We want to build a six-axis robot arm for spraying. It's for mid-sized factories that glaze sanitary ware or coat parts with water-borne paint. They can't find enough hand sprayers, and the coat varies from shift to shift. They don't buy by tender: they compare data sheets and then ask for a demo on their own ware. Aim for a middle price. Nothing they spray burns, so it needn't be explosion proof.

It has to carry 6 kg, with the load's centre up to 150 mm ahead of the tool face and 100 mm off its axis, and reach 1,950 mm from the base axis to the wrist centre. The base should swing at least 300° in all, the tool should roll 300° each way, and the wrist should bend 90° each way with our gun fitted. The three big joints need 100°/s or better, the tool roll 400°/s. It should repeat a pass within 0.5 mm and weigh under 200 kg. Paint, air and the trigger line mustn't snag or wipe across wet work. The wrist sits in overspray, so IP54 there; customers put a cloth over the rest, so IP40 will do. It works in a fenced cell and must meet ISO 10218-1.

It bolts to floor plates with four M16 anchors on a 248 mm square. It plugs into our own 220 V control cabinet through one size 16B heavy-duty connector. Customers' tool plates are drilled for eight M5 screws on a 62 mm circle and for two 4 mm pins on that circle, 135° apart. The gun is bought, has G1/8 ports and sits on a 12 mm rod. We'll make about 200 a year. We're a robot builder with our own machine shop and a jobbing foundry nearby. There's no money for moulds or dies, and assembly is two fitters with a hoist.

The designer's answer:

**What the load asks of each joint**

The worst case for the shoulder is the arm straight out and level. I estimate 17 kg of upper arm at 0.52 m from the shoulder axis, 15.5 kg of elbow at 0.98 m, 12 kg of forearm at 1.5 m and 3 kg of wrist at 1.9 m. The 6 kg load acts at 2.09 m. That gives (8.8 + 15.2 + 18 + 5.7 + 12.5) × 9.81 = about 590 N m. The same masses taken about the elbow give about 210 N m.

At the wrist the load's centre lies 96 + 150 = 246 mm ahead of the bend axis and 100 mm off, so 266 mm away. 6 × 9.81 × 0.266 = 15.7 N m, or about 17 N m with the wrist's own weight. The tool roll holds 6 × 9.81 × 0.1 = 5.9 N m.

**Where the 1,950 mm goes**

The shoulder stands 105 mm ahead of the base axis. The upper arm is 825 mm. The wrist lies 1,000 mm along the forearm and 200 mm above the elbow axis, so √(1000² + 200²) = 1,020 mm from it. 105 + 825 + 1,020 = 1,950 mm. The 200 mm rise lifts the forearm's axis clear of the elbow joint, so a hose can enter it from behind.

The elbow motor and reducer could sit at the shoulder and work through a rod. At the elbow they weigh 9.4 kg and cost 9.4 × 0.825 × 9.81 = 76 N m at the shoulder, which the drive can spare. A rod would add two bearings and limit the fold, so the drive stays at the elbow.

**Hoses through the wrist**

Lines clipped outside the wrist would wind round it as the tool rolls. They go through the middle instead, which decides the forearm. Motors in line with the last two axes would block that path, and so would drive shafts down the forearm's centre. I make the forearm a fork, with both wrist motors across it, 322 and 233 mm behind the bend axis. A belt in each prong carries the drive forward. The gap is 91 mm. Each motor is 95 mm long but mounts 52 mm off centre, so it ends 2.5 mm short of the other prong.

Five lines fill a 14.4 mm circle and pass a 16 mm sleeve in the tool axis. Gripped at the fork's clip, about 0.2 m from the tool, one turn would twist them 1,800°/m. I grip them only in the upper arm and at the tool, about 2 m apart, greased and loose in a 25 mm conduit. Roll of tool and forearm together then gives (360 + 170) / 2 = 265°/m, against a rating of 360°/m.

**Drives**

| Joint | Motor | Ratio | Needed, N m | Rated, N m | Speed |
|---|---|---|---|---|---|
| J1 base | 1.8 kW | 133 | inertia only | 605 | 120°/s |
| J2 shoulder | 2 kW | 161 | 590 | 820 | 135°/s |
| J3 elbow | 750 W | 164 | 210 | 314 | 140°/s |
| J4 forearm roll | 200 W | 120 | 17 | 53 | 240°/s |
| J5 wrist bend | 200 W | 80 | 17 | 29 | 324°/s |
| J6 tool roll | 100 W | 70 | 5.9 | 8.8 | 504°/s |

J1 to J3 have cycloidal reducers whose own main bearings carry the arm. J2's motor gives 6.4 × 161 × 0.8 = 824 N m through its reducer. J4 to J6 have strain wave units, which are short and, for J4 and J6, hollow. The reducers limit J5 and J6, not the motors. Every motor has a brake.

A motor on the base axis would leave no way up for the cables. The J1 motor stands 120 mm behind it and drives a 94-tooth gear with 26 teeth, round a tube of 52 mm bore. The teeth have 0.12 mm of play at 94 mm radius. Through 36.75:1 that is 0.12 / 94 / 36.75 × 1,950 = 0.07 mm at the wrist centre.

**Castings that fit 200 a year**

Dies are ruled out, and welded boxes would take fitting and straightening for each arm. Sand casting needs only patterns and core boxes, and gives the closed, curved shapes. Most cast walls have 1.5° of draft, and the seats are machined.

Base and turntable are iron, since they are never lifted by a joint. Upper arm, elbow, neck and fork are A356 aluminium, heat treated. An iron upper arm would weigh about 20 kg more and load the shoulder with another 20 × 0.41 × 9.81 = 80 N m.

The upper arm carries the harness in an open trough. A plain channel with a 13 mm floor and 10 mm walls has a torsion constant of (112 × 13³ + 78 × 10³) / 3 = 0.11 × 10⁶ mm⁴. I put a cored box behind the trough, 41 mm deep with 6.5 mm front and back walls. It gives about 4 × 3,500² × 6.5 / 272 = 1.2 × 10⁶ mm⁴, ten times as much. Three 40 mm core holes open into the trough.

Shafts, gears and pulleys are turned, then hobbed or milled. The wrist body and J6 housing are milled from block. Flat plates and guards are laser cut. Acetal sleeves are turned from rod or tube.

**Keeping spray off the belts**

The motors slide to tension the wrist belts, so their windows in the prongs must stay shut at every setting. Each motor plate sits on a milled seat and laps its window by at least 2.5 mm, or 1.75 mm at the screw slots, with liquid gasket beneath. Rubber plugs close the machining holes. Sealed bearings keep the grease off the belts.

**End stops**

ISO 10218-1 asks for a base axis that can be limited mechanically. A screw head under the turning case meets a block on the base, and more blocks can be added to narrow the swing. At peak torque it sees 1,810 / 0.1165 = 15.5 kN. At full speed and reach the arm holds roughly ½ × 140 × 2.09² = 306 J, with the inertia estimated. The block is mild steel round a 22 mm window, so that it folds before its screws shear. J2 and J3 stop on urethane rings and a steel dog.

**Cables and bought parts**

Motors, reducers, bearings, seals, belts, mitre gears, valve and gun are bought. One 16B connector takes power, brakes and encoders. The harness rises through J1 and bows out beside shoulder and elbow. Each main casting has an earth lead, except the neck, so bearings carry no fault current.

**Assembly and service**

The base, J1 unit and turntable go together from below upward. The J1 and J2 motors follow, then the upper arm on the hoist. The elbow is built on the bench and bolted on, then come neck, fork, wrist and tool. Belts are reached under two prong covers, two elbow plates and the elbow's rear cover. To change the J4 belt, the conduit and wrist leads must first be drawn back out, which I accept for the hollow forearm.

**Check against the brief**

- Payload 6 kg at the stated offset: the holding torque is within every drive's rating, on estimated masses; strength and cycle times at full acceleration to be tested.
- Reach: met, 1,950 mm.
- Base swing: met, 330°. Tool roll: met, 360° each way.
- Wrist bend with the gun: met, 100° one way and 105° the other. The bare wrist does 125°; the controller must hold the lower limits.
- Speeds: met by the gearing, 120°/s at the slowest big joint and 504°/s at the tool. The J6 motor then turns at 504 × 70 / 6 = 5,880 rpm, just under its limit of 6,000 rpm.
- Repeatability 0.5 mm: to be tested.
- Mass: 170 kg by estimate, met if weighing confirms it.
- IP54 at the wrist: to be tested.
- IP40: missed as drawn, since a 1 mm wire can enter. The elbow's rear cover leaves the conduit 32 − 25 = 7 mm of play, and the 44 mm cable guide above J1 is open round its leads. Both need a soft closure that lets the lines move.
- Floor, connector, tool and gun interfaces, 220 V: met in size, with four 17.5 mm holes on a 248 mm square, a 16B connector, eight M5 threads and two 4 mm pins 135° apart on a 62 mm circle, a 12 mm gun rod, G1/8 fittings and 220 V motors. The connector's pole layout has still to be matched to the cabinet's.
- Snagging: the lines are inside at the wrist, but the conduit sags under the fork and bows out at shoulder and elbow, and short tubes run in the open from the clamp to the gun; to be tried on real work. At the base the conduit trails on the floor, with 700 mm of slack for the swing; that loop needs a guide, which isn't in the model yet.
- ISO 10218-1: missed for now, by the J2 and J3 stops; the rest is to be assessed. That the J1 block folds in time is yet to be proved by a crash. That the J2 and J3 stops hold peak torque isn't shown until their horns, lug and screws are worked out, and they lack the strength and travel for a full-speed runaway. By the masses above, the straight arm and its load then hold ½ × 84 × 2.36² = 234 J about the shoulder. Even if a J2 ring gave its whole 5 mm wall, that would take 234 / 0.005 = 47 kN, three times the 15 kN of peak torque. Before release they must be made stronger and give further, to absorb the arm's energy at full speed and load, and then pass a crash test, even if that costs a few degrees of swing. The buffers' size and travel, the horns, lug and web that bear the blow, and the swing that is left have still to be worked out. The model doesn't have these stronger stops yet.
- Line life: to be tested. With elbow bend and friction added, I expect the twist to reach its rating when three axes are at their ends together.
- No moulds or dies: met. Two fitters with a hoist: to be tried on the first arm.
- Price: not costed.

design.py (build123d, millimetres) builds the pieces and their assembly, and ends with product, the parts list, where each made piece names the folder of its shop programs. Its other words: bodies: what moves as one, the first standing still; joins: how the copies of a body hold; joints: a tree, each at 0 in the pose drawn; stops: copies that meet at the end of a range; couples: gears, screws, belts and cables; cables: drawn only; order: each copy with the way it comes from, and how far; show: about six seconds of the product at work; stands: false if it is held, hung or bolted down; mounted: what a wall, door or bench holds; yearly: how many are made in a year; spec: the ratings, loads, sizes and flows of such a product; drives: what moves each axis; tools: tool points with their payload; unit: two parts of one bought reducer or screw. Part 1 of 5:

FILE: design.py
"""Six-axis spraying arm with a hollow wrist: 6 kg, 1950 mm to the wrist centre."""

import functools
import math
from collections import namedtuple

from build123d import *


# ---------------------------------------------------------------- Axes

J2_AT = (105, 395)  # ahead of J1, above the floor
UPPER_ARM = 825  # J2 to J3
ELBOW_RISE = 200  # J3 to the J4 line
FOREARM = 1000  # J3 to J5, along the J4 line
LEAN, DROOP = 1.8, 4
J1_RANGE, J2_RANGE, J3_RANGE, OVERRUN = 165, (-68, 130), (-110, 75), 3  # the controller's limits; the end stops lie so far beyond them

FLOOR = Location()
SHOULDER = Pos(J2_AT[0], 0, J2_AT[1]) * Rot(0, -LEAN, 0)
ELBOW = SHOULDER * Pos(0, 0, UPPER_ARM) * Rot(0, LEAN + DROOP, 0)
NECK = ELBOW * Pos(0, 0, ELBOW_RISE)
WRIST = NECK * Pos(FOREARM, 0, 0)

# ---------------------------------------------------------------- Shop standards

DRAFT = 1.5
LEAD_IN = 0.5
PLAY, WIDE_PLAY = 0.04, 0.16  # off a spigot's diameter; wide if it is milled, of plastic or over 100
TIGHT, SLIDE = 0.02, 0.02  # of each ball bearing one ring is pressed (N7 or k5) and the other slides (G7 or g6)
DOWEL_FLOAT = 0.5  # each way along the slot of a dowel that only clocks a joint
G18 = 9.73  # pipe thread G1/8
DRILL_POINT = 140
PITCH = {3: 0.5, 4: 0.7, 5: 0.8, 6: 1, 8: 1.25, G18: 0.907, 10: 1.5, 12: 1.75}
TAP_DRILL = {3: 2.5, 4: 3.3, 5: 4.2, 6: 5, 8: 6.8, G18: 8.8, 10: 8.5, 12: 10.2}
CLEARANCE = {3: 3.4, 4: 4.5, 5: 5.5, 6: 6.6, 8: 9, 10: 11, 12: 13.5}
CAP_HEAD = {3: (5.5, 2.5), 4: (7, 3), 5: (8.5, 4), 6: (10, 5), 8: (13, 6), 10: (16, 8), 12: (18, 10)}  # ISO 4762: head, key
BUTTON_HEAD = {3: (5.7, 1.65, 2), 4: (7.6, 2.2, 2.5), 5: (9.5, 2.75, 3)}  # ISO 7380: head, height, key
O_CORD, O_DEEP, O_WIDE, O_GROOVE = 2, 1.6, 2.7, 3  # O-ring, squeezed by 20%; the width of its rebate or groove

WAY = {"+X": (1, 0, 0), "-X": (-1, 0, 0), "+Y": (0, 1, 0), "-Y": (0, -1, 0), "+Z": (0, 0, 1), "-Z": (0, 0, -1)}
CENTRE = [(0, 0)]

# A row of screws: the way that their heads look, the level that they bear on, and their places across that way.
Screws = namedtuple("Screws", "way level spots size length standard", defaults=["ISO4762"])
# A row of machined holes: "drill" and "tap" go through; "blind tap", "dowel", "point", "mill", "groove" and "seat" (H7) have a floor,
# and so has a "slot" (H7 across), whose two spots are the centres of its ends.
Holes = namedtuple("Holes", "kind way level spots d depth")
# A dowel across a joint: the way that it looks out of the piece that it is pressed in, and the level of the joint.
Dowel = namedtuple("Dowel", "way level spot d", defaults=[8])


def at(way, level=0, spot=(0, 0)):
    """A place whose z looks along way."""
    k = "XYZ".index(way[1])
    return Plane((*spot[:k], level, *spot[k:]), (0, 1, 0) if k == 0 else (1, 0, 0), WAY[way]).location


def places(row):
    return [at(row.way, row.level, spot) for spot in row.spots]


def polar(radius, angle, about=(0, 0)):
    return about[0] + radius * math.cos(math.radians(angle)), about[1] + radius * math.sin(math.radians(angle))


def ring(count, pcd, first=0, about=(0, 0)):
    return [polar(pcd / 2, first + k * 360 / count, about) for k in range(count)]


def grid(wide, high, about=(0, 0)):
    return [(about[0] + u * wide / 2, about[1] + v * high / 2) for u, v in ((1, 1), (-1, 1), (-1, -1), (1, -1))]


def under(row, depth):
    return row.level - depth * int(row.way[0] + "1")


def upright(row):
    """The same row in a round piece's own frame, whose z is the joint's axis."""
    return row._replace(way=row.way[0] + "Z")


def clear(row, grip):
    return Holes("drill", row.way, row.level, row.spots, CLEARANCE[row.size], grip)


def sunk(row, d, height):
    return Holes("mill", row.way, under(row, -height), row.spots, d, height)


def tapped(row, grip, through=0):
    """The threads for a row of screws, in the piece that begins grip under their heads."""
    depth = through or math.ceil(row.length - grip + 1.5 * PITCH[row.size])
    return Holes("tap" if through else "blind tap", row.way, under(row, grip), row.spots, row.size, depth)


def dowel_hole(pin, pressed):
    """The hole of a dowel in the piece that it is pressed in, or in the one that slides over it."""
    way = pin.way if pressed else {"+": "-", "-": "+"}[pin.way[0]] + pin.way[1]
    return Holes("dowel", way, pin.level, [pin.spot], pin.d, pin.d + 1)


def dowel_slot(pin, centre=(0, 0)):
    """In place of the hole that slides over a dowel: it points at the pilot or dowel that centres the joint, so that the two never bind."""
    along = math.degrees(math.atan2(pin.spot[1] - centre[1], pin.spot[0] - centre[0]))
    return dowel_hole(pin, False)._replace(kind="slot", spots=[polar(side * DOWEL_FLOAT, along, pin.spot) for side in (-1, 1)])


def slot_outline(row):
    return [(*spot, row.d / 2) for spot in row.spots]


def seat(way, level, d, depth, spot=(0, 0)):
    return Holes("seat", way, level, [spot], d, depth)


def opening(way, level, d, depth, spot=(0, 0)):
    return Holes("mill", way, level, [spot], d, depth)


def sealed_seat(way, level, d, depth, spot=(0, 0)):
    """A seat with the rebate of an O-ring at its mouth."""
    rebate = opening(way, level, d + 2 * O_WIDE, O_DEEP, spot)
    return [rebate, seat(way, under(rebate, O_DEEP), d, depth - O_DEEP, spot)]


def threads(*rows):
    """The tapped holes of a bought unit."""
    return [{"male": False, "d": row.d, "pitch": PITCH[row.d], "from": list(place.position), "to": list((place * Pos(0, 0, -row.depth)).position)}
            for row in rows for place in places(row)]


def chamfered(profile):
    """The corners of a lathe profile of (r, z) or (r, z, chamfer)."""
    out = []
    for before, corner, after in zip([profile[-1], *profile], profile, [*profile[1:], profile[0]]):
        for other in (before, after) if corner[2:] else ():
            share = corner[2] / math.dist(corner[:2], other[:2])
            out.append(tuple(a + (b - a) * share for a, b in zip(corner[:2], other[:2])))
        if not corner[2:]:
            out.append(corner)
    return out


def half_section(profile):
    return Face(Wire.make_polygon([(r, 0, z) for r, z in chamfered(profile)]))


def cutter(row):
    r, cone = row.d / 2, 1 / math.tan(math.radians(DRILL_POINT / 2))
    if row.kind == "blind tap":
        core, floor = TAP_DRILL[row.d] / 2, -row.depth - 2 * PITCH[row.d]
        wall = [(r, 0), (r, -row.depth), (core, -row.depth), (core, floor), (0, floor - core * cone)]
    elif row.kind == "dowel":
        wall = [(r, 0), (r, -row.depth), (r - 0.04, -row.depth - 0.6), (0, -row.depth - 0.6 - r * cone)]
    elif row.kind == "point":
        wall = [(r, 0), (r, -row.depth), (0, -row.depth - r * cone)]
    elif row.kind == "groove":
        return Solid.revolve(half_section(grid(O_GROOVE, row.depth, (r, -row.depth / 2))), 360, Axis.Z)
    elif row.kind == "seat":
        wall = [(r + LEAD_IN, 0), (r, -LEAD_IN), (r, -row.depth), (0, -row.depth)]
    else:
        wall = [(r, 0), (r, -row.depth), (0, -row.depth)]
    return Solid.revolve(half_section([(0, 0), *wall]), 360, Axis.Z)


def cutters(row):
    if row.kind == "slot":
        return [prism(slot_outline(row), row.way[1], row.level, under(row, row.depth))]
    tool = cutter(row)
    return [tool.moved(place) for place in places(row)]


def machine(rows):
    """Sinks rows of holes into the part that is being built."""
    if rows:
        add([tool for row in rows for tool in cutters(row)], mode=Mode.SUBTRACT)


def rounded(*corners):
    """An outline from its corners (u, v, radius), anticlockwise."""
    circles = []
    for before, (u, v, r), after in zip([corners[-1], *corners], corners, [*corners[1:], corners[0]]):
        a, b = (Vector(u, v) - Vector(*before[:2])).normalized(), (Vector(*after[:2]) - Vector(u, v)).normalized()
        centre = Vector(u, v) + (b - a).normalized() * (r / ((a + b).length / 2))
        circles.append((centre.X, centre.Y, math.copysign(r, a.cross(b).Z)))
    return circles


def oblong(u0, u1, v0, v1, r):
    return rounded((u1, v0, r), (u1, v1, r), (u0, v1, r), (u0, v0, r))


def disc(r, spot=(0, 0)):
    return [(*spot, r)]


def sketch(outline, axis="Z", level=0, inset=0):
    """An outline as a face: a string drawn anticlockwise round circles (u, v, radius), hollow ones negative."""
    circles = [(Vector(u, v), r - inset) for u, v, r in outline]
    if len(circles) == 1:
        edges = [Edge.make_circle(circles[0][1], Plane(circles[0][0]))]
    else:
        normals = []
        for (a, p), (b, q) in zip(circles, [*circles[1:], circles[0]]):
            normals.append(math.atan2((b - a).Y, (b - a).X) - math.acos((p - q) / (b - a).length))
        edges = []
        for k, (centre, r) in enumerate(circles):
            turn = (normals[k] - normals[k - 1]) % math.tau - math.tau * (r < 0)
            arc = [centre + Vector(math.cos(t), math.sin(t)) * r for t in (normals[k] - turn, normals[k] - turn / 2, normals[k])]
            following, q = circles[(k + 1) % len(circles)]
            edges += [Edge.make_three_point_arc(*arc), Edge.make_line(arc[2], following + Vector(math.cos(normals[k]), math.sin(normals[k])) * q)]
    plane = {"X": Plane.YZ.offset(level), "Y": Plane.XZ.offset(-level), "Z": Plane.XY.offset(level)}[axis]
    return Face(Wire(edges)).transform_shape(plane.reverse_transform)


def lofted(axis, *sections, edge=0):
    """A solid through sections (outline, level, inset); the last one's edge is rounded."""
    solid = Solid.make_loft([sketch(outline, axis, level, inset).outer_wire() for outline, level, inset in sections], ruled=True)
    if edge:
        last = solid.faces().sort_by(getattr(Axis, axis))[-1 if sections[-1][1] > sections[0][1] else 0]
        solid = solid.fillet(edge, last.edges())
    return solid


def taper(height):
    return abs(height) * math.tan(math.radians(DRAFT))


def drafted(outline, axis, start, end, edge=0, inset=0, stock=0):
    """A boss or pocket of a casting: full size at start, drafted toward end; it begins stock before start."""
    return lofted(axis, (outline, start - math.copysign(stock, end - start), inset - taper(stock)), (outline, end, inset + taper(end - start)), edge=edge)


def parted(outline, near, far, edge=0, inset=0):
    """A body of a casting that is drafted both ways from a parting at y = 0."""
    return drafted(outline, "Y", 0, near, edge, inset).fuse(drafted(outline, "Y", 0, far, min(edge, far / 2), inset))


def prism(outline, axis, start, end, inset=0):
    return Solid.extrude(sketch(outline, axis, start, inset), Vector(WAY["+" + axis]) * (end - start))


def flank(module, teeth, backlash):
    """Root, three points of the involute: (radius, half the tooth's angle there)."""
    pitch, pressure = module * teeth / 2, math.radians(20)
    base, root, tip = pitch * math.cos(pressure), pitch - 1.25 * module, pitch + module
    low = max(base, root + 0.1 * module)
    half = lambda r: math.degrees((math.pi * module / 2 - backlash) / (2 * pitch) + math.tan(pressure) - pressure - math.tan(math.acos(base / r)) + math.acos(base / r))
    return [(root, half(low)), *[(r, half(r)) for r in (low, (2 * low + tip) / 3, tip)]]


def spur(module, teeth, backlash, level):
    """Involute teeth of 20 degrees, with a tooth on +x."""
    side, edges = flank(module, teeth, backlash), []
    for k in range(teeth):
        mid = k * 360 / teeth
        up, down = ([(*polar(r, mid + way * half), level) for r, half in side] for way in (-1, 1))
        gap = [(*polar(side[0][0], angle), level) for angle in (mid + 180 / teeth, mid + 360 / teeth - side[0][1])]
        edges += [Edge.make_line(*up[:2]), Edge.make_three_point_arc(*up[1:]), Edge.make_three_point_arc(up[3], (*polar(side[3][0], mid), level), down[3]),
                  Edge.make_three_point_arc(*down[:0:-1]), Edge.make_line(down[1], down[0]), Edge.make_three_point_arc(down[0], *gap)]
    return Face(Wire(edges))


def fold(place, width, height, thick, radius):
    """A flange of sheet that bends up at place, whose x runs along the bend and whose y looks outward."""
    outer = radius + thick
    bend = lambda r: [(0, r * math.cos(t), outer - r * math.sin(t)) for t in (math.pi / 2, math.pi / 4, 0)]
    a, b = bend(outer), bend(radius)
    section = Face(Wire([Edge.make_three_point_arc(*a), *Wire.make_polygon([a[2], (0, outer, height), (0, radius, height), b[2]], close=False).edges(),
                         Edge.make_three_point_arc(*b[::-1]), Edge.make_line(b[0], a[0])]))
    return Solid.extrude(section, (width, 0, 0)).moved(place * Pos(-width / 2, 0, 0))


# ---------------------------------------------------------------- Standard parts


@functools.cache
def screw(standard, size, length):
    r, tip = size / 2, min(0.12 * size, 0.6)
    if standard == "ISO4762":
        (head, key), top = CAP_HEAD[size], size
        crown = [(head / 2, 0), (head / 2, top, size / 10), (0, top)]
    elif standard == "DIN7984":
        top, key = 0.6 * size, 0.7 * size
        crown = [(CAP_HEAD[size][0] / 2, 0), (CAP_HEAD[size][0] / 2, top, 0.3), (0, top)]
    elif standard == "ISO7380":
        head, top, key = BUTTON_HEAD[size]
        crown = [(head / 2, 0), (head / 2, 0.15 * top), (0.45 * head, 0.4 * top), (0.35 * head, 0.75 * top), (0.22 * head, top), (0, top)]
    else:
        top, key, crown = 0, size / 2, [(0, 0)]
    with BuildPart() as part:
        revolve(half_section([(0, -length), (r, -length, tip), (r, 0), *crown]))
        with BuildSketch(Plane.XY.offset(top)):
            RegularPolygon(key / 2, 6, major_radius=False)
        extrude(amount=-0.55 * (top or min(size, length)), mode=Mode.SUBTRACT)
    return part.part


@functools.cache
def sleeve(bore, outside, length, start=0):
    """A plain ring or pin: bearing ring, standoff, dowel."""
    with BuildPart() as part:
        revolve(half_section([(bore / 2, start), (outside / 2, start, 0.3), (outside / 2, start + length, 0.3), (bore / 2, start + length)]))
    return part.part


def dowel(pin):
    return at(pin.way, pin.level, pin.spot) * Pos(0, 0, -pin.d) * sleeve(0, pin.d, 2 * pin.d)


def eye_bolt():
    with BuildPart() as part:
        revolve(half_section([(0, -EYE_STUD), (3, -EYE_STUD, LEAD_IN), (3, 0), (8.5, 0), (8.5, 3), (4, 6), (0, 6)]))
        with Locations((0, 0, 15)):
            Torus(11, 3, rotation=(90, 0, 0))
    return part.part


def inner_ring(bore, outside, width):
    """The balls of the large bearings are drawn as a ring on it."""
    land = bore + 0.325 * (outside - bore)
    with BuildPart() as part:
        add(sleeve(bore, land, width))
        if bore > 10:
            with Locations((0, 0, width / 2)):
                Torus(land / 2 + 0.1, width / 5)
    return part.part


def outer_ring(bore, outside, width):
    land = bore + 0.325 * (outside - bore)
    with BuildPart() as part:
        add(sleeve(land + 0.4, outside, width))
        if bore > 10:
            with Locations((0, 0, width / 2)):
                Torus(land / 2 + 0.1, width / 5 + 0.1, mode=Mode.SUBTRACT)
    return part.part


def lip_seal(bore, outside, width):
    r, big = bore / 2, outside / 2
    with BuildPart() as part:
        revolve(half_section([(r + 0.6, 0), (big, 0, 0.3), (big, width), (big - 1.2, width), (big - 1.2, 1.5), (r + 2, 1.5), (r + 2, width - 1), (r + 0.8, width - 1), (r, width - 2)]))
    return part.part


def o_ring(bore):
    with BuildPart() as part:
        Torus((bore + O_CORD) / 2, O_CORD / 2)
    return part.part


def end_cap(outside, width):
    r = outside / 2
    with BuildPart() as part:
        revolve(half_section([(0, 0), (r, 0), (r, width, 0.3), (r - 1.5, width), (r - 1.5, 1.5), (0, 1.5)]))
    return part.part


@functools.cache
def washer(bore, outside, thick):
    with BuildPart() as part:
        with BuildSketch():
            Circle(outside / 2)
            Circle(bore / 2, mode=Mode.SUBTRACT)
        extrude(amount=-thick)
    return part.part


def cable_bush(outside, length, *cables):
    """A split rubber bush that grips cables (u, v, diameter), 0.4 tight in its hole; its collar stands on z = 0."""
    with BuildPart() as part:
        revolve(half_section([(0, -length), (outside / 2 + 0.2, -length, 1), (outside / 2 + 0.2, 0), (outside / 2 + 1.8, 0), (outside / 2 + 1.8, 2), (0, 2)]))
        machine([Holes("drill", "+Z", 2, [spot], d, length + 2) for *spot, d in cables])
    return part.part


def blanking_plug(hole):
    return cable_bush(hole, 5)


def clip_centre(bore):
    """The middle of a P-clip's loop, from its screw."""
    return bore / 2 + 12, 0, bore / 2 + CLIP_THICK


def p_clip(bore):
    reach, _, high = clip_centre(bore)
    with BuildPart() as part:
        with BuildSketch(Plane.XZ):
            Polygon((-6.5, 0), (reach + 1, 0), (reach + 1, CLIP_THICK), (-6.5, CLIP_THICK), align=None)
            with Locations((reach, high)):
                Circle(high - 0.1)
                Circle(bore / 2 - 0.1, mode=Mode.SUBTRACT)
        extrude(amount=CLIP_HALF, both=True)
        machine([Holes("drill", "+Z", CLIP_THICK, CENTRE, CLEARANCE[5], CLIP_THICK)])
    return part.part


def earth_lug():
    with BuildPart() as part:
        add(prism([(0, 0, 5), (LUG_END[0] - 2, 0, 2.2)], "Z", 0, LUG_THICK))
        add(prism(disc(2.3, LUG_END[1:]), "X", 8, LUG_END[0]))
        machine([Holes("drill", "+Z", LUG_THICK, CENTRE, 5.3, LUG_THICK)])
    return part.part


WASHER, ARM_WASHER = (4.3, 8, 0.5), (10.5, 18, 1.6)  # ISO 7092 M4 and M10
EYE_STUD = 9
CLIP_THICK, CLIP_HALF, LUG_THICK, LUG_END = 1.5, 6.5, 2, (16, 0, 2.5)  # a lug's palm and its toothed washer are drawn as one
BEARING_688, BEARING_698, BEARING_6705, BEARING_6812, BEARING_6814 = (8, 16, 5), (8, 19, 6), (25, 32, 4), (60, 78, 10), (70, 90, 10)

# ---------------------------------------------------------------- Servo motors: z = 0 is the flange's face, the shaft looks along +z

Motor = namedtuple("Motor", "name square flange body cap_d cap pilot boss pcd screw shaft reach key grams")
MOTOR_110 = Motor("AC servo motor 110 flange 220 V 1.8 kW 5.7 N m with 24 V brake, oil seal and absolute encoder", 110, 12, 162, 67, 36, 95, 5, 130, 8, 19, 45, 6, 7500)
MOTOR_130 = Motor("AC servo motor 130 flange 220 V 2 kW 6.4 N m with 24 V brake, oil seal and absolute encoder", 130, 14, 140, 80, 36, 110, 5, 145, 8, 22, 50, 6, 8600)
MOTOR_80 = Motor("AC servo motor 80 flange 220 V 750 W 2.4 N m with 24 V brake, oil seal and absolute encoder", 80, 9, 98, 60, 28, 70, 3, 90, 5, 19, 35, 6, 3100)
MOTOR_60 = Motor("AC servo motor 60 flange 220 V 200 W 0.64 N m with 24 V brake and absolute encoder", 60, 7, 72, 44, 23, 50, 3, 70, 5, 14, 30, 0, 1150)
MOTOR_40 = Motor("AC servo motor 40 flange 220 V 100 W 0.32 N m with 24 V brake and absolute encoder", 40, 5, 75, 28, 20, 30, 2.5, 46, 3, 8, 25, 0, 620)
KEY_HEIGHT, KEYWAY_DEPTH, FLAT = 2.5, 2.8, 0.5  # DIN 6885 key 6 x 6; the flat under a set screw
KEYWAY_PLAY = 0.06  # D10 in the J1 pinion, whose set screw locks the key
DRAW_BOLT, DRAW_THREAD = 6, 16  # the tapped centre of a keyed shaft, DIN 332


def motor_screws(m, way, face, spot, length):
    """The four screws of a motor whose body lies along way from face."""
    return Screws(way, face + m.flange * int(way[0] + "1"), ring(4, m.pcd, 45, spot), m.screw, length)


def shaft_thread(m):
    return Holes("blind tap", "+Z", m.reach, CENTRE, DRAW_BOLT, DRAW_THREAD) if m.key else None


def motor_socket(m):
    """Where the plug of the power, brake and encoder leads sits."""
    return m.cap_d / 2 + m.square / 12, 0, -m.body - m.square / 11


def rotor_profile(m, gap):
    core, shaft = 0.24 * m.square + gap, m.shaft / 2 + gap / 4
    return [(0, -m.body - gap), (shaft, -m.body - gap), (shaft, -0.68 * m.body - gap), (core, -0.68 * m.body - gap), (core, -m.flange - 8 + gap),
            (shaft, -m.flange - 8 + gap), (shaft, m.reach, LEAD_IN), (0, m.reach)]


@functools.cache
def motor_case(m):
    corner = m.pcd / math.sqrt(8)
    channel = m.square / 2 - corner + CAP_HEAD[m.screw][0] / 2 + 0.5
    with BuildPart() as part:
        with BuildSketch():
            RectangleRounded(m.square, m.square, m.square / 14)
        extrude(amount=-m.body)
        with BuildSketch(Plane.XY.offset(-m.flange)):
            with GridLocations(m.square, m.square, 2, 2):
                RectangleRounded(2 * channel, 2 * channel, 0.3 * channel)
        extrude(amount=-m.body, mode=Mode.SUBTRACT)
        with BuildSketch(Plane.XY.offset(-0.4 * m.body)):  # cooling grooves
            with PolarLocations(m.square / 2, 4):
                with Locations(*[(0, k * m.square) for k in (-0.25, -0.17, 0.17, 0.25)]):
                    Rectangle(m.square / 22, m.square / 36)
        extrude(amount=-m.body, mode=Mode.SUBTRACT)
        add(lofted("Z", (disc(m.cap_d / 2), -m.body, 0), (disc(m.cap_d / 2), -m.body - m.cap, 0.5), edge=2))
        with BuildSketch(Plane.YZ):
            with Locations(motor_socket(m)[1:]):
                Circle(m.square / 13)
        extrude(amount=motor_socket(m)[0])
        revolve(half_section([(0, 0), ((m.pilot - PLAY) / 2, 0), ((m.pilot - PLAY) / 2, m.boss, LEAD_IN), (0, m.boss)]))
        revolve(half_section(rotor_profile(m, 0.3)), mode=Mode.SUBTRACT)
        machine([Holes("drill", "+Z", 0, ring(4, m.pcd, 45), CLEARANCE[m.screw], m.flange)])
    return part.part


def flatten(r, start, end):
    """Cuts the flat for a set screw, on +x of a shaft."""
    add(Solid.make_box(2, r * 2, end - start, Plane((r - FLAT, -r, start))), mode=Mode.SUBTRACT)


def keyway(m, start, end, play=0):
    wide = m.key + play
    add(Solid.make_box(m.shaft / 2 + KEYWAY_DEPTH, wide, end - start, Plane((0, -wide / 2, start))), mode=Mode.SUBTRACT)


@functools.cache
def motor_rotor(m):
    with BuildPart() as part:
        revolve(half_section(rotor_profile(m, 0)))
        if m.key:
            with BuildSketch(Plane.YZ):
                with Locations((0, (m.reach + m.boss + 4) / 2)):
                    SlotOverall(m.reach - m.boss - 8, m.key - PLAY, rotation=90)
            extrude(amount=m.shaft / 2 + KEY_HEIGHT)
            machine([shaft_thread(m)])
        else:
            flatten(m.shaft / 2, m.boss + 1, m.reach)
    return part.part


# ---------------------------------------------------------------- Reducers: z = 0 is the face that the case is bolted on, the output looks along +z

# case, output, input: steps (diameter, from, to); bore: through the input; grams: case, output, input
Reducer = namedtuple("Reducer", "name ratio case output input bore grams")
J1_REDUCER = Reducer("hollow cycloidal reducer size 100C, 36.75:1, with main bearings and seal", 36.75,
                     [(250, 0, 16), (210, -46, 0)], [(190, -44, 20), (200, -30, 0)], [(72, -64, -10), (100, -78, -64)], 64, (4800, 11800, 900))
J2_REDUCER = Reducer("cycloidal reducer size 110E, 161:1, with main bearings and seal", 161,
                     [(244, 0, 16), (190, -46, 0), (190, 16, 24)], [(172, -44, 30), (50, 30, 34)], [(38, -67, -14), (22, -14, 10)], 0, (4300, 12600, 400))
J3_REDUCER = Reducer("cycloidal reducer size 42N, 164:1, with main bearings and seal", 164,
                     [(159, 0, 14), (130, -36, 0)], [(116, -34, 26), (40, 26, 30)], [(32, -75, -35), (18, -35, 5)], 0, (1700, 4400, 220))
J4_REDUCER = Reducer("hollow strain wave reducer size 32, 50:1, with crossed roller bearing, its input shaft in two ball bearings", 50,
                     [(142, 0, 12), (118, -26, 0)], [(104, -20, 27)], [(45, -48, 25)], 36, (1150, 2000, 300))
J5_REDUCER = Reducer("strain wave reducer size 17, 80:1, with crossed roller bearing", 80,
                     [(80, -8, 0), (64, 0, 6)], [(54, -5, 10)], [(8, -32, 16), (10.5, -14, 9.8), (24, -6, 0)], 0, (200, 250, 38))
J6_REDUCER = Reducer("flat hollow strain wave reducer size 17, 30:1, with crossed roller bearing", 30,
                     [(80, 0, 8), (60, -2, 0), (62, 8, 12)], [(52, 0, 16)], [(25, -31, 8)], 20, (210, 200, 55))


def steps(rows, grow=0):
    return [Solid.make_cylinder((d + (-WIDE_PLAY if grow < 0 and d > 100 else grow)) / 2, end - start + max(grow, 0), Plane((0, 0, start - max(grow, 0) / 2))) for d, start, end in rows]


def reducer_case(unit, *holes):
    with BuildPart() as part:
        add(steps(unit.case, -PLAY))
        add(steps(unit.output + unit.input, 0.2), mode=Mode.SUBTRACT)
        if "cycloidal" in unit.name:
            add(steps([(unit.output[0][0] - 10, -80, 0)]), mode=Mode.SUBTRACT)
        machine(holes)
    return part.part


def reducer_output(unit, *holes):
    with BuildPart() as part:
        add(steps(unit.output, -PLAY))
        add(steps([(d, start, end + 1) for d, start, end in unit.input], 0.2), mode=Mode.SUBTRACT)
        if unit.bore:
            add(steps([(unit.bore, -80, 80)]), mode=Mode.SUBTRACT)
        machine(holes)
    return part.part


def output_dowel_hole(unit, pin):
    return dowel_hole(Dowel("+Z", unit.output[0][2], pin.spot, pin.d), True)


def draw_bolt(unit, length):
    """It draws the input gear against the end of the motor's shaft."""
    return Screws("+Z", unit.input[-1][2] - DRAW_BOLT, CENTRE, DRAW_BOLT, length)


def input_gear(unit, motor, motor_face, bolt):
    start, floor = unit.input[0][1], motor_face + motor.reach
    with BuildPart() as part:
        add(steps(unit.input))
        machine([seat("-Z", start, motor.shaft + SLIDE, floor - start), sunk(bolt, 11, bolt.size), clear(bolt, bolt.level - floor)])
        keyway(motor, start, floor)
    return part.part


def reducer_input(unit, holes=None, flat=(0, 18)):
    """The input shaft, with tapped holes or with a flat so far from its end."""
    d, start, _ = unit.input[0]
    with BuildPart() as part:
        add(steps(unit.input, -SLIDE))
        if unit.bore:
            add(steps([(unit.bore, -80, 80)]), mode=Mode.SUBTRACT)
        if holes:
            machine([holes])
        else:
            flatten(d / 2, start + flat[0], start + flat[1])
    return part.part


# ---------------------------------------------------------------- Timing pulleys, HTD 5M: hub from z = 0, then one flange, then the teeth

# Every pulley of 20 teeth has a second flange staked on. The cup pulleys reach over their bearing, so that the belt pulls in its plane.
BELT_PITCH, PITCH_LINE, BELT_BACK, BELT_WIDTH = 5, 0.57, 1.7, 9
GROOVE_WIDTH, GROOVE_DEPTH = 3.2, 2.1
PULLEY_HUB, PULLEY_FLANGE, PULLEY_FACE = 7, 1.5, 11
PULLEY_TEETH_AT = PULLEY_HUB + PULLEY_FLANGE
PULLEY_LENGTH = PULLEY_TEETH_AT + PULLEY_FACE
RIM_SEAT, RIM_THICK, RIM_HEAD = 26, 1, (0.5, 0.4)  # the second flange: bore, thickness, and the width and height of the lip over it
CUP_D, CUP_FLOOR = 23, 10
Pulley = namedtuple("Pulley", "teeth bore hub set_screw rim cup", defaults=[True, False])
MOTOR_PULLEY, SMALL_PULLEY, CUP_PULLEY = Pulley(20, 14, 24, 5), Pulley(20, 8, 24, 8), Pulley(20, 8, 24, 8, cup=True)
J4_PULLEY = Pulley(48, J4_REDUCER.input[0][0], 62, 8, rim=False)
INNER_RING_LAND = 10.5  # what bears on the inner ring of a 688 or 698
SHIM = (8.1, 11, 1)


def tip_radius(p):
    return round(p.teeth * BELT_PITCH / math.tau - PITCH_LINE, 2)


def pulley_profile(p, staked=True):
    r, tip, seat_r, lip = p.bore / 2, tip_radius(p), RIM_SEAT / 2, PULLEY_LENGTH + RIM_THICK
    end = lip + RIM_HEAD[1] if p.rim else PULLEY_LENGTH
    head = [(seat_r, lip), (seat_r + RIM_HEAD[0], lip), (seat_r + RIM_HEAD[0], end)] if staked else [(seat_r, end)]
    inside = [(CUP_D / 2, end), (CUP_D / 2, CUP_FLOOR), (r, CUP_FLOOR, 0.3)] if p.cup else [(r, end, 0.3)]
    return [(r, 0, LEAD_IN), (p.hub / 2, 0, LEAD_IN), (p.hub / 2, PULLEY_HUB), (tip + 2.5, PULLEY_HUB), (tip + 2.5, PULLEY_TEETH_AT), (tip, PULLEY_TEETH_AT),
            (tip, PULLEY_LENGTH, 0.3), *([(seat_r, PULLEY_LENGTH), *head] if p.rim else []), *inside]


def pulley_set_screw(p):
    return Screws("+X", p.bore / 2 - FLAT + p.set_screw, [(0, PULLEY_HUB / 2)], 4, p.set_screw, "ISO4026")


def pulley_holes(p):
    return [Holes("tap", "+X", p.hub / 2, [(0, PULLEY_HUB / 2)], 4, (p.hub - p.bore) / 2 + 1)]


def pulley(p, staked=True):
    with BuildPart() as part:
        revolve(half_section(pulley_profile(p, staked)))
        with BuildSketch(Plane.XY.offset(PULLEY_TEETH_AT)):
            with PolarLocations(tip_radius(p) - GROOVE_DEPTH + 4, p.teeth):
                SlotOverall(8, GROOVE_WIDTH)
        extrude(amount=PULLEY_FACE, mode=Mode.SUBTRACT)
        machine(pulley_holes(p))
    return part.part


def make_motor_pulley():
    return pulley(MOTOR_PULLEY)


def make_small_pulley():
    return pulley(SMALL_PULLEY)


def make_cup_pulley():
    return pulley(CUP_PULLEY)


def pulley_flange_blank():
    with BuildSketch() as blank:
        Circle(tip_radius(SMALL_PULLEY) + 2.5)
        Circle((RIM_SEAT + WIDE_PLAY) / 2, mode=Mode.SUBTRACT)
    return blank.sketch


def make_pulley_flange():
    with BuildPart() as part:
        extrude(pulley_flange_blank(), RIM_THICK)
    return part.part


def make_j4_pulley():
    return pulley(J4_PULLEY)


def belt(axis, middle, *wheels):
    """A belt round (pulley, spot) pairs; it lies on the tips, without its teeth."""
    outline = [(*spot, tip_radius(p)) for p, spot in wheels]
    with BuildPart() as part:
        add(prism(outline, axis, middle - BELT_WIDTH / 2, middle + BELT_WIDTH / 2, -BELT_BACK))
        add(prism(outline, axis, middle - BELT_WIDTH, middle + BELT_WIDTH), mode=Mode.SUBTRACT)
    return part.part


# ---------------------------------------------------------------- Base

FOOT_HALF, FOOT_CUT, FOOT_THICK = 158, 116, 20
BASE_TOP, DRUM_R, BASE_WALL, BASE_LID, BASE_MOUTH, BASE_PILOT = 122, 143, 10, 104, 100, 206
BUTTRESS = [(FOOT_THICK - 2, 153, 66), (BASE_TOP - 1, 141, 50)]  # level, reach, half width
BOX_BACK, BOX_STEP, BOX_HALF, BOX_NECK_HALF, BOX_TOP, BOX_EAVES = -238, -181, 110, 82, 167, 145
BOX_FLOOR = 12
BOX_WINDOW = oblong(-71, 71, BOX_FLOOR, 122, 8)
FOOT = rounded(*[(u, v, 10) for u, v in [
    (FOOT_CUT, -FOOT_HALF), (FOOT_HALF, -FOOT_CUT), (FOOT_HALF, FOOT_CUT), (FOOT_CUT, FOOT_HALF), (-FOOT_CUT, FOOT_HALF),
    (-FOOT_HALF, FOOT_CUT), (-FOOT_HALF, -FOOT_CUT), (-FOOT_CUT, -FOOT_HALF)]])
LEVELLING_LIFT = 5  # what is left of their travel with the foot on the floor
LEVELLING_SCREWS = Screws("+Z", FOOT_THICK + LEVELLING_LIFT, grid(190, 244) + grid(244, 190), 12, FOOT_THICK + LEVELLING_LIFT)
ANCHOR_HOLES = Holes("drill", "+Z", FOOT_THICK, grid(248, 248), 17.5, FOOT_THICK)  # for M16 floor anchors
J1_PLATE_TOP, J1_PLATE_BOSS, J1_PLATE_D = 133, 140, 279
LOCATING_HOLES = Holes("dowel", "-Z", 0, ring(2, 290, 90), 10, 12)  # for two pins in the floor plate
J1_PLATE_BOLTS, J1_STOP_THICK = ring(18, 264, 10), 6
J1_STOP_SCREWS = Screws("+Z", J1_PLATE_TOP + J1_STOP_THICK, J1_PLATE_BOLTS[8:10], 8, 30)
J1_PLATE_SCREWS = Screws("+Z", J1_PLATE_TOP, [spot for spot in J1_PLATE_BOLTS if spot not in J1_STOP_SCREWS.spots], 8, 25)
J1_PLATE_ROW = J1_PLATE_SCREWS._replace(spots=J1_PLATE_BOLTS)
BASE_DOWEL = Dowel("+Z", BASE_TOP, (129, 0))
CONNECTOR_PLATE_THICK = 4
CONNECTOR_PLATE = oblong(-98, 98, 6, 138, 6)
CONNECTOR_FACE = BOX_BACK - CONNECTOR_PLATE_THICK
CONNECTOR_PLATE_SCREWS = Screws("-X", CONNECTOR_FACE, [(y, z) for y in (-86, 86) for z in (18, 72, 126)], 5, 12)
J1_MARK_SCREWS = Screws("+Z", BOX_TOP + 1.5, [(-155, -9), (-155, 9)], 3, 6, "ISO7380")
# Clip and earth screw stand on a rib that faces the window; the leads lie in a loop before it, so that the connector plate comes 100 away
BOX_RIB_FACE, BOX_RIB_Y, BOX_SIDE, BASE_CLIP_BORE = -160, 54, BOX_HALF - 14, 28
BOX_RIB = oblong(BOX_RIB_FACE, BOX_RIB_FACE + 12, 40, 72, 3)
BASE_CLIP_SCREW = Screws("-X", BOX_RIB_FACE - CLIP_THICK, [(BOX_RIB_Y, 72)], 5, 10)
BASE_EARTH_SCREW = Screws("-X", BOX_RIB_FACE - LUG_THICK, [(BOX_RIB_Y, 50)], 5, 10)
BASE_CLIP = at("-X", BOX_RIB_FACE, BASE_CLIP_SCREW.spots[0]) * Rot(0, 0, 180)
DRAIN_PORT = Holes("tap", "+Y", BOX_HALF, [(-210, 34)], G18, BOX_HALF - BOX_SIDE)  # J1's old grease leaves here
BASE_HOLES = [tapped(LEVELLING_SCREWS, LEVELLING_LIFT, FOOT_THICK), ANCHOR_HOLES, LOCATING_HOLES, seat("+Z", BASE_TOP, BASE_PILOT, 5), dowel_hole(BASE_DOWEL, True),
              tapped(J1_PLATE_ROW, J1_PLATE_TOP - BASE_TOP), tapped(CONNECTOR_PLATE_SCREWS, CONNECTOR_PLATE_THICK, 12), tapped(J1_MARK_SCREWS, 1.5),
              tapped(BASE_CLIP_SCREW, CLIP_THICK, 12), tapped(BASE_EARTH_SCREW, LUG_THICK, 12), DRAIN_PORT]


def base_body(stock=0):
    back = BOX_BACK - 6
    with BuildPart() as part:
        add(drafted(oblong(back, BOX_STEP, -BOX_HALF, BOX_HALF, 9), "Z", 0, BOX_TOP, 4, stock=stock))
        neck = oblong(BOX_STEP - 20, -95, -BOX_NECK_HALF, BOX_NECK_HALF, 22)
        add(lofted("Z", (neck, -stock, -taper(stock)), (neck, BOX_EAVES, taper(BOX_EAVES)), (neck, BOX_TOP, 16)))
        with BuildSketch(Plane.XZ):
            Polygon((BOX_BACK - 22, BOX_EAVES - 10), (BOX_STEP + 14, BOX_TOP + 10), (BOX_BACK - 22, BOX_TOP + 10), align=None)
        extrude(amount=BOX_HALF, both=True, mode=Mode.SUBTRACT)
        add(drafted(disc(DRUM_R + 3), "Z", BOX_TOP + 1, BASE_TOP - 2), mode=Mode.SUBTRACT)
        add(drafted(oblong(BOX_STEP - 20, -100, 2 - BOX_HALF, BOX_HALF - 2, 8), "Z", 0, FOOT_THICK - 1, 3, stock=stock))
        with BuildPart() as drum:
            add(drafted(disc(DRUM_R), "Z", 0, BASE_TOP + stock))
            with PolarLocations(0, 3, -90, 270):
                add(lofted("Z", *[(oblong(100, reach, -half, half, 6), level, 0) for level, reach, half in BUTTRESS]))
            add(drafted(FOOT, "Z", 0, FOOT_THICK, 3, stock=stock))
            fillet(drum.faces().filter_by(Plane.XY).group_by(Axis.Z)[1][0].inner_wires()[0].edges(), 2.5)
    return part.part


def base_room(past=0):
    """The hollow; past: how far it runs on out of its three mouths."""
    with BuildPart() as part:
        drum = disc(DRUM_R - BASE_WALL - 2)
        add(lofted("Z", (drum, -past, -taper(past)), (drum, BASE_LID - 12, taper(BASE_LID - 12)), (drum, BASE_LID, 18)))
        add(prism(disc(BASE_MOUTH), "Z", BASE_LID - 1, BASE_TOP + past))
        wall = BOX_BACK + 12
        add(prism(rounded((wall, BOX_FLOOR, 4), (-100, BOX_FLOOR, 4), (-100, BASE_LID - 14, 4), (-156, BASE_LID - 14, 6), (-156, BOX_TOP - 16, 6), (BOX_STEP - 14, BOX_TOP - 16, 6), (wall, BOX_EAVES - 8, 4)), "Y", -66, 66))
        add(prism(rounded((wall, BOX_FLOOR, 4), (BOX_STEP - 14, BOX_FLOOR, 4), (BOX_STEP - 14, BOX_TOP - 16, 4), (wall, BOX_EAVES - 8, 4)), "Y", -BOX_SIDE, BOX_SIDE))
        add(prism(BOX_WINDOW, "X", BOX_BACK - 7 - past, BOX_STEP - 16))
        add(prism(BOX_RIB, "Z", BOX_FLOOR - 1, BASE_LID - 10), mode=Mode.SUBTRACT)
    return part.part


def make_base():
    with BuildPart() as part:
        add(base_body())
        add(base_room(), mode=Mode.SUBTRACT)
        split(bisect_by=Plane.YZ.offset(BOX_BACK))
        machine(BASE_HOLES)
    return part.part


# Heavy-duty connector, size 16B: cut-out 82 x 35, screws 103 x 32. Its own z looks backward from the plate.
CONNECTOR_AT, CONNECTOR_FLANGE, CONNECTOR_HIGH, HOOD_HIGH, CONNECTOR_LONG, CONNECTOR_WIDE = (-40, 67), 4, 28, 78, 93, 43
CONNECTOR_CUT_OUT, CONNECTOR_HOLES = (35, 82), (32, 103)
CONNECTOR_SCREWS = Screws("-X", CONNECTOR_FACE - CONNECTOR_FLANGE, grid(*CONNECTOR_HOLES, CONNECTOR_AT), 4, 8)
BOARD_AT, BOARD_SIZE, BOARD_THICK, BOARD_PITCH = (33, 72), (66, 88), 1.6, (56, 78)
CELL_HOLDERS, HOLDER_PEGS = [(-6, 25), (14, 25)], [(6, -2.75), (-6, -49.23)]  # two AA holders
STANDOFF_D, STANDOFF_LENGTH = 4.2, 10
BOARD_LEVEL = CONNECTOR_FACE + STANDOFF_LENGTH
BOARD_SCREWS = Screws("+X", BOARD_LEVEL + BOARD_THICK, grid(*BOARD_PITCH, BOARD_AT), 3, 6)
CONNECTOR_PLATE_HOLES = [Holes("tap", "+Z", CONNECTOR_PLATE_THICK, CONNECTOR_SCREWS.spots, 4, CONNECTOR_PLATE_THICK),
                         Holes("ream", "+Z", CONNECTOR_PLATE_THICK, BOARD_SCREWS.spots, STANDOFF_D, CONNECTOR_PLATE_THICK)]


def connector_plate_blank():
    with BuildSketch() as blank:
        add(sketch(CONNECTOR_PLATE))
        with Locations(CONNECTOR_AT):
            RectangleRounded(*CONNECTOR_CUT_OUT, 3, mode=Mode.SUBTRACT)
        with Locations(*CONNECTOR_PLATE_SCREWS.spots):
            Circle(CLEARANCE[5] / 2, mode=Mode.SUBTRACT)
    return blank.sketch


def make_connector_plate():
    with BuildPart() as part:
        extrude(connector_plate_blank(), CONNECTOR_PLATE_THICK)
        machine(CONNECTOR_PLATE_HOLES)
    return part.part


def connector_housing():
    with BuildPart() as part:
        with BuildSketch():
            RectangleRounded(CONNECTOR_WIDE, CONNECTOR_LONG + 20, 4)
            with Locations(*grid(*CONNECTOR_HOLES)):
                Circle(CLEARANCE[4] / 2, mode=Mode.SUBTRACT)
        extrude(amount=CONNECTOR_FLANGE)
        with BuildSketch():
            RectangleRounded(CONNECTOR_WIDE - 1, CONNECTOR_LONG - 3, 5)
        extrude(amount=CONNECTOR_HIGH)
        with BuildSketch():  # the insert's crimp side
            RectangleRounded(CONNECTOR_CUT_OUT[0] - 2, CONNECTOR_CUT_OUT[1] - 4, 3)
        extrude(amount=-10)
    return part.part


def connector_hood():
    plan = lambda long: oblong(-CONNECTOR_WIDE / 2, CONNECTOR_WIDE / 2, -long / 2, long / 2, 6)
    with BuildPart() as part:
        add(lofted("Z", (plan(CONNECTOR_LONG), CONNECTOR_HIGH, 0), (plan(CONNECTOR_LONG - 4), CONNECTOR_HIGH + 36, 0), (plan(68), CONNECTOR_HIGH + HOOD_HIGH, 1), edge=3))
        with BuildSketch(Plane.YZ):  # sunk panel on each side
            with Locations((0, CONNECTOR_HIGH + 18)):
                RectangleRounded(16, 26, 2)
        extrude(amount=CONNECTOR_WIDE, both=True, mode=Mode.SUBTRACT)
        with Locations((0, 0, CONNECTOR_HIGH + 18)):
            Box(CONNECTOR_WIDE - 3, 18, 28)
    return part.part


def connector_lever():
    cheek = [(24, 12, 6), (43.5, 27, 5), (41, 42, 6), (26, 48, 5), (26, 35, -5)]
    with BuildPart() as part:
        for side in (-1, 1):
            add(prism(cheek, "X", side * CONNECTOR_WIDE / 2, side * (CONNECTOR_WIDE / 2 + 2)))
            for rivet in ((27, 14), (39, 38)):
                add(prism(disc(2, rivet), "X", side * CONNECTOR_WIDE / 2, side * (CONNECTOR_WIDE / 2 + 3)))
        add(prism(oblong(CONNECTOR_LONG / 2, CONNECTOR_LONG / 2 + 1.6, 24, 31, 0.5), "X", -CONNECTOR_WIDE / 2 - 1, CONNECTOR_WIDE / 2 + 1))
    return part.part


def make_battery_board():
    with BuildPart() as part:
        with BuildSketch():
            Rectangle(*BOARD_SIZE)
            with Locations(*grid(*BOARD_PITCH)):
                Circle(1.6, mode=Mode.SUBTRACT)
            with Locations(*CELL_HOLDERS), Locations(*HOLDER_PEGS):
                Circle(1.3, mode=Mode.SUBTRACT)
        extrude(amount=BOARD_THICK)
    return part.part


# J1 and J4 are zeroed with a mark's tick in line with a drilled point, J6 with a point between two ticks. J2 is zeroed with a level on the
# milled ledge behind the upper arm; then J3 with it on the elbow's rear pad, and J5 on the tool flange.
MARK_SIZE, MARK_THICK, MARK_PITCH, MARK_TICK, MARK_POINT = (9, 28), 1.5, 18, 7, (3, 1.5)


def zero_mark_blank():
    with BuildSketch() as blank:
        RectangleRounded(*MARK_SIZE, 2)
        with GridLocations(0, MARK_PITCH, 1, 2):
            Circle(CLEARANCE[3] / 2, mode=Mode.SUBTRACT)
    return blank.sketch


def make_zero_mark():
    with BuildPart() as part:
        extrude(zero_mark_blank(), MARK_THICK)
        with BuildSketch(Plane.XY.offset(MARK_THICK)):
            Rectangle(MARK_TICK, 0.2)
        extrude(amount=-0.3, mode=Mode.SUBTRACT)
    return part.part


# ---------------------------------------------------------------- J1: the reducer's shaft stands on the base, its case turns

J1_CASE, TURNTABLE_FOOT, J1_BOLT_R = 157, 197, 116.5

J1_UNIT = at("-Z", J1_CASE)
J1_SHAFT_FACE = J1_CASE - J1_REDUCER.output[0][2]
J1_PLATE_FOOT = BASE_TOP - 4
J1_SHAFT_SCREWS = Screws("-Z", J1_PLATE_FOOT, ring(9, 150), 12, 40)
TUBE_D, TUBE_BORE, TUBE_FLANGE, TUBE_TOP = 60, 52, 5, 271
TUBE_SCREWS = Screws("-Z", J1_PLATE_FOOT - TUBE_FLANGE, ring(4, 76, 45), 5, 12)
J1_SHAFT_RING = 122  # the O-ring under the reducer's shaft
# Grease is pumped in at the turntable, passes down through the reducer into a gallery in the J1 plate, and leaves by a tube to the base's far side
GALLERY_R, GALLERY_FLOOR, J1_BOSS_R = 59, J1_SHAFT_FACE - 4, 106
J1_OUTLET = Holes("tap", "-Z", J1_PLATE_FOOT, [(0, 53)], G18, GALLERY_FLOOR - J1_PLATE_FOOT)
J1_GREASE_WAYS = Holes("drill", "+Z", J1_REDUCER.output[0][2], ring(3, 100, 90), 14, J1_REDUCER.output[0][2] - J1_REDUCER.output[0][1])
J1_SHAFT_DOWEL, J1_CASE_DOWEL, J1_RING_DOWEL = Dowel("-Z", J1_SHAFT_FACE, (-75, 0)), Dowel("+Z", J1_CASE, (-J1_BOLT_R, 0)), Dowel("+Z", TURNTABLE_FOOT, (-J1_BOLT_R, 0))
J1_PLATE = [(TUBE_D / 2, J1_PLATE_FOOT + O_DEEP, LEAD_IN), (TUBE_D / 2 + O_WIDE, J1_PLATE_FOOT + O_DEEP), (TUBE_D / 2 + O_WIDE, J1_PLATE_FOOT),
            ((BASE_PILOT - WIDE_PLAY) / 2, J1_PLATE_FOOT, LEAD_IN), ((BASE_PILOT - WIDE_PLAY) / 2, BASE_TOP), (J1_PLATE_D / 2, BASE_TOP, LEAD_IN), (J1_PLATE_D / 2, J1_PLATE_TOP, 1),
            (J1_BOSS_R, J1_PLATE_TOP), (J1_BOSS_R, J1_PLATE_BOSS, LEAD_IN), (95, J1_PLATE_BOSS, LEAD_IN), (95, J1_SHAFT_FACE),
            (J1_SHAFT_RING / 2 + O_CORD, J1_SHAFT_FACE), (J1_SHAFT_RING / 2 + O_CORD, J1_SHAFT_FACE - O_DEEP), (GALLERY_R, J1_SHAFT_FACE - O_DEEP),
            (GALLERY_R, GALLERY_FLOOR), (TUBE_D / 2, GALLERY_FLOOR, LEAD_IN)]
J1_PLATE_HOLES = [clear(J1_PLATE_ROW, J1_PLATE_TOP - BASE_TOP), clear(J1_SHAFT_SCREWS, J1_SHAFT_FACE - J1_PLATE_FOOT), tapped(TUBE_SCREWS, TUBE_FLANGE), J1_OUTLET,
                  Holes("ream", "+Z", J1_PLATE_TOP, [BASE_DOWEL.spot], BASE_DOWEL.d, J1_PLATE_TOP - BASE_TOP), dowel_hole(J1_SHAFT_DOWEL, False)]
# End stop: a screw's head under the turning case meets a block on the J1 plate; more blocks under other pairs of screws narrow the range
J1_DOG = Screws("-Z", J1_CASE - J1_REDUCER.case[0][2], [(J1_BOLT_R, 0)], 10, 12, "DIN7984")
J1_STOP = rounded((-107, -16, 1), (-107, 16, 1), (-122, 22, 1), (-122, 32, 3), (-140, 32, 5), (-144, 0, 100), (-140, -32, 5), (-122, -32, 3), (-122, -22, 1))
# In a crash the block folds into this window, which stops the arm before a screw shears; block and screws are then renewed
J1_STOP_WINDOW = oblong(-135, -113, -11, 11, 6)
J1_STOP_HOLES = [clear(J1_STOP_SCREWS._replace(level=J1_STOP_THICK), J1_STOP_THICK)]
CABLE_TUBE = [(TUBE_BORE / 2, TUBE_SCREWS.level, 1.5), (44, TUBE_SCREWS.level, LEAD_IN), (44, J1_PLATE_FOOT), ((TUBE_D - PLAY) / 2, J1_PLATE_FOOT), ((TUBE_D - PLAY) / 2, TUBE_TOP, 1), (TUBE_BORE / 2, TUBE_TOP, 1.5)]
CABLE_TUBE_HOLES = [clear(TUBE_SCREWS, TUBE_FLANGE)]
TURNTABLE_SCREWS = Screws("+Z", 213, [polar(J1_BOLT_R, side * angle) for side in (1, -1) for angle in range(60, 136, 15)], 10, 70)
J1_RING_R, J1_PILOT = J1_REDUCER.case[0][0] / 2, J1_REDUCER.case[1][0]
J1_RING = [(J1_PILOT / 2, J1_CASE + O_DEEP, LEAD_IN), (J1_PILOT / 2 + O_WIDE, J1_CASE + O_DEEP), (J1_PILOT / 2 + O_WIDE, J1_CASE), (J1_RING_R, J1_CASE, LEAD_IN),
           (J1_RING_R, TURNTABLE_FOOT, 1.5), (J1_PILOT / 2 + O_WIDE, TURNTABLE_FOOT), (J1_PILOT / 2 + O_WIDE, TURNTABLE_FOOT - O_DEEP), (J1_PILOT / 2, TURNTABLE_FOOT - O_DEEP, LEAD_IN)]
J1_RING_HOLES = [Holes("drill", "+Z", TURNTABLE_FOOT, TURNTABLE_SCREWS.spots, CLEARANCE[10], TURNTABLE_FOOT - J1_CASE),
                 Holes("point", "-X", -J1_RING_R, [(0, BOX_TOP + MARK_THICK)], *MARK_POINT), dowel_hole(J1_RING_DOWEL, True), dowel_slot(J1_CASE_DOWEL)]
J1_CASE_THREADS = Holes("tap", "-Z", 0, TURNTABLE_SCREWS.spots + J1_DOG.spots, 10, J1_REDUCER.case[0][2])
J1_SHAFT_THREADS = Holes("blind tap", "+Z", J1_REDUCER.output[0][2], J1_SHAFT_SCREWS.spots, 12, 25)

# Spur pair
J1_MODULE, J1_GEAR_TEETH, J1_PINION_TEETH, J1_BACKLASH = 2, 94, 26, 0.06
J1_MOTOR_AT, J1_MOTOR_FACE = (-J1_MODULE * (J1_GEAR_TEETH + J1_PINION_TEETH) / 2, 0), 277
J1_GEAR_FOOT, J1_GEAR_TOP, J1_BEARING_FOOT, J1_SEAL_FOOT = 233, 249, 252, 262
J1_INPUT_FACE = J1_CASE - J1_REDUCER.input[1][1]
J1_GEAR_SCREWS = Screws("+Z", J1_GEAR_TOP - 7, ring(6, 87), 6, 20)
J1_GEAR_PILOT, J1_GEAR_JOURNAL = J1_REDUCER.input[1][0] / 2, (BEARING_6814[0] + TIGHT) / 2
J1_GEAR = [(32, J1_INPUT_FACE, LEAD_IN), (J1_GEAR_PILOT, J1_INPUT_FACE), (J1_GEAR_PILOT, J1_GEAR_FOOT, LEAD_IN), (J1_MODULE * (J1_GEAR_TEETH / 2 + 1), J1_GEAR_FOOT), (J1_MODULE * (J1_GEAR_TEETH / 2 + 1), J1_GEAR_TOP),
           (37.5, J1_GEAR_TOP), (37.5, J1_BEARING_FOOT), (J1_GEAR_JOURNAL, J1_BEARING_FOOT), (J1_GEAR_JOURNAL, J1_SEAL_FOOT - 1, LEAD_IN), (32, J1_SEAL_FOOT - 1, LEAD_IN)]
J1_GEAR_HOLES = [sunk(J1_GEAR_SCREWS, 11, 7), clear(J1_GEAR_SCREWS, J1_GEAR_SCREWS.level - J1_INPUT_FACE)]
J1_INPUT_THREADS = Holes("tap", "-Z", J1_REDUCER.input[1][1], J1_GEAR_SCREWS.spots, 6, 14)
PINION_HUB, PINION_TEETH_AT, PINION_END, PINION_HUB_R = 13, 26, MOTOR_110.reach, 20  # along the motor's shaft
J1_PINION = [(MOTOR_110.shaft / 2, PINION_HUB, LEAD_IN), (PINION_HUB_R, PINION_HUB, LEAD_IN), (PINION_HUB_R, PINION_TEETH_AT), (J1_MODULE * (J1_PINION_TEETH / 2 + 1), PINION_TEETH_AT),
             (J1_MODULE * (J1_PINION_TEETH / 2 + 1), PINION_END), (MOTOR_110.shaft / 2, PINION_END, LEAD_IN)]
PINION_SET_SCREW = Screws("+X", MOTOR_110.shaft / 2 + KEY_HEIGHT + 8, [(0, (PINION_HUB + PINION_TEETH_AT) / 2)], 5, 8, "ISO4026")
J1_PINION_HOLES = [Holes("tap", "+X", PINION_HUB_R, PINION_SET_SCREW.spots, 5, 8)]
J1_MOTOR = at("-Z", J1_MOTOR_FACE, J1_MOTOR_AT)
J1_ROTOR = J1_MOTOR * Rot(0, 0, 180 / J1_PINION_TEETH)

# A bell mouth turns with the turntable and keeps the leads off the rim of the standing tube: they twist below it, and bend only above it
J1_SEAL, GUIDE_D, GUIDE_BORE, GUIDE_FLANGE, GUIDE_ROUND = (TUBE_D, 80, 8), 72, 44, 2, 7
GUIDE_FOOT = J1_SEAL_FOOT + J1_SEAL[2]
GUIDE_THROAT = GUIDE_FOOT + GUIDE_FLANGE + 2
CABLE_GUIDE = [(TUBE_D / 2 + 1, GUIDE_FOOT), (J1_SEAL[1] / 2 - 0.2, GUIDE_FOOT), (J1_SEAL[1] / 2 - 0.2, GUIDE_FOOT + GUIDE_FLANGE), (GUIDE_D / 2 + 0.045, GUIDE_FOOT + GUIDE_FLANGE),
               (GUIDE_D / 2 + 0.045, GUIDE_THROAT + GUIDE_ROUND, 3), (GUIDE_BORE / 2, GUIDE_THROAT + GUIDE_ROUND), (GUIDE_BORE / 2, GUIDE_THROAT - 0.5),
               (TUBE_BORE / 2, GUIDE_FOOT + GUIDE_FLANGE), (TUBE_D / 2 + 1, GUIDE_FOOT + GUIDE_FLANGE)]


def turned(profile, holes=()):
    with BuildPart() as part:
        revolve(half_section(profile))
        machine(holes)
    return part.part


def make_j1_plate():
    return turned(J1_PLATE, J1_PLATE_HOLES)


def make_cable_tube():
    return turned(CABLE_TUBE, CABLE_TUBE_HOLES)


def make_cable_guide():
    with BuildPart() as part:
        revolve(half_section(CABLE_GUIDE))
        fillet(part.faces().sort_by(Axis.Z)[-1].inner_wires()[0].edges(), GUIDE_ROUND)
    return part.part
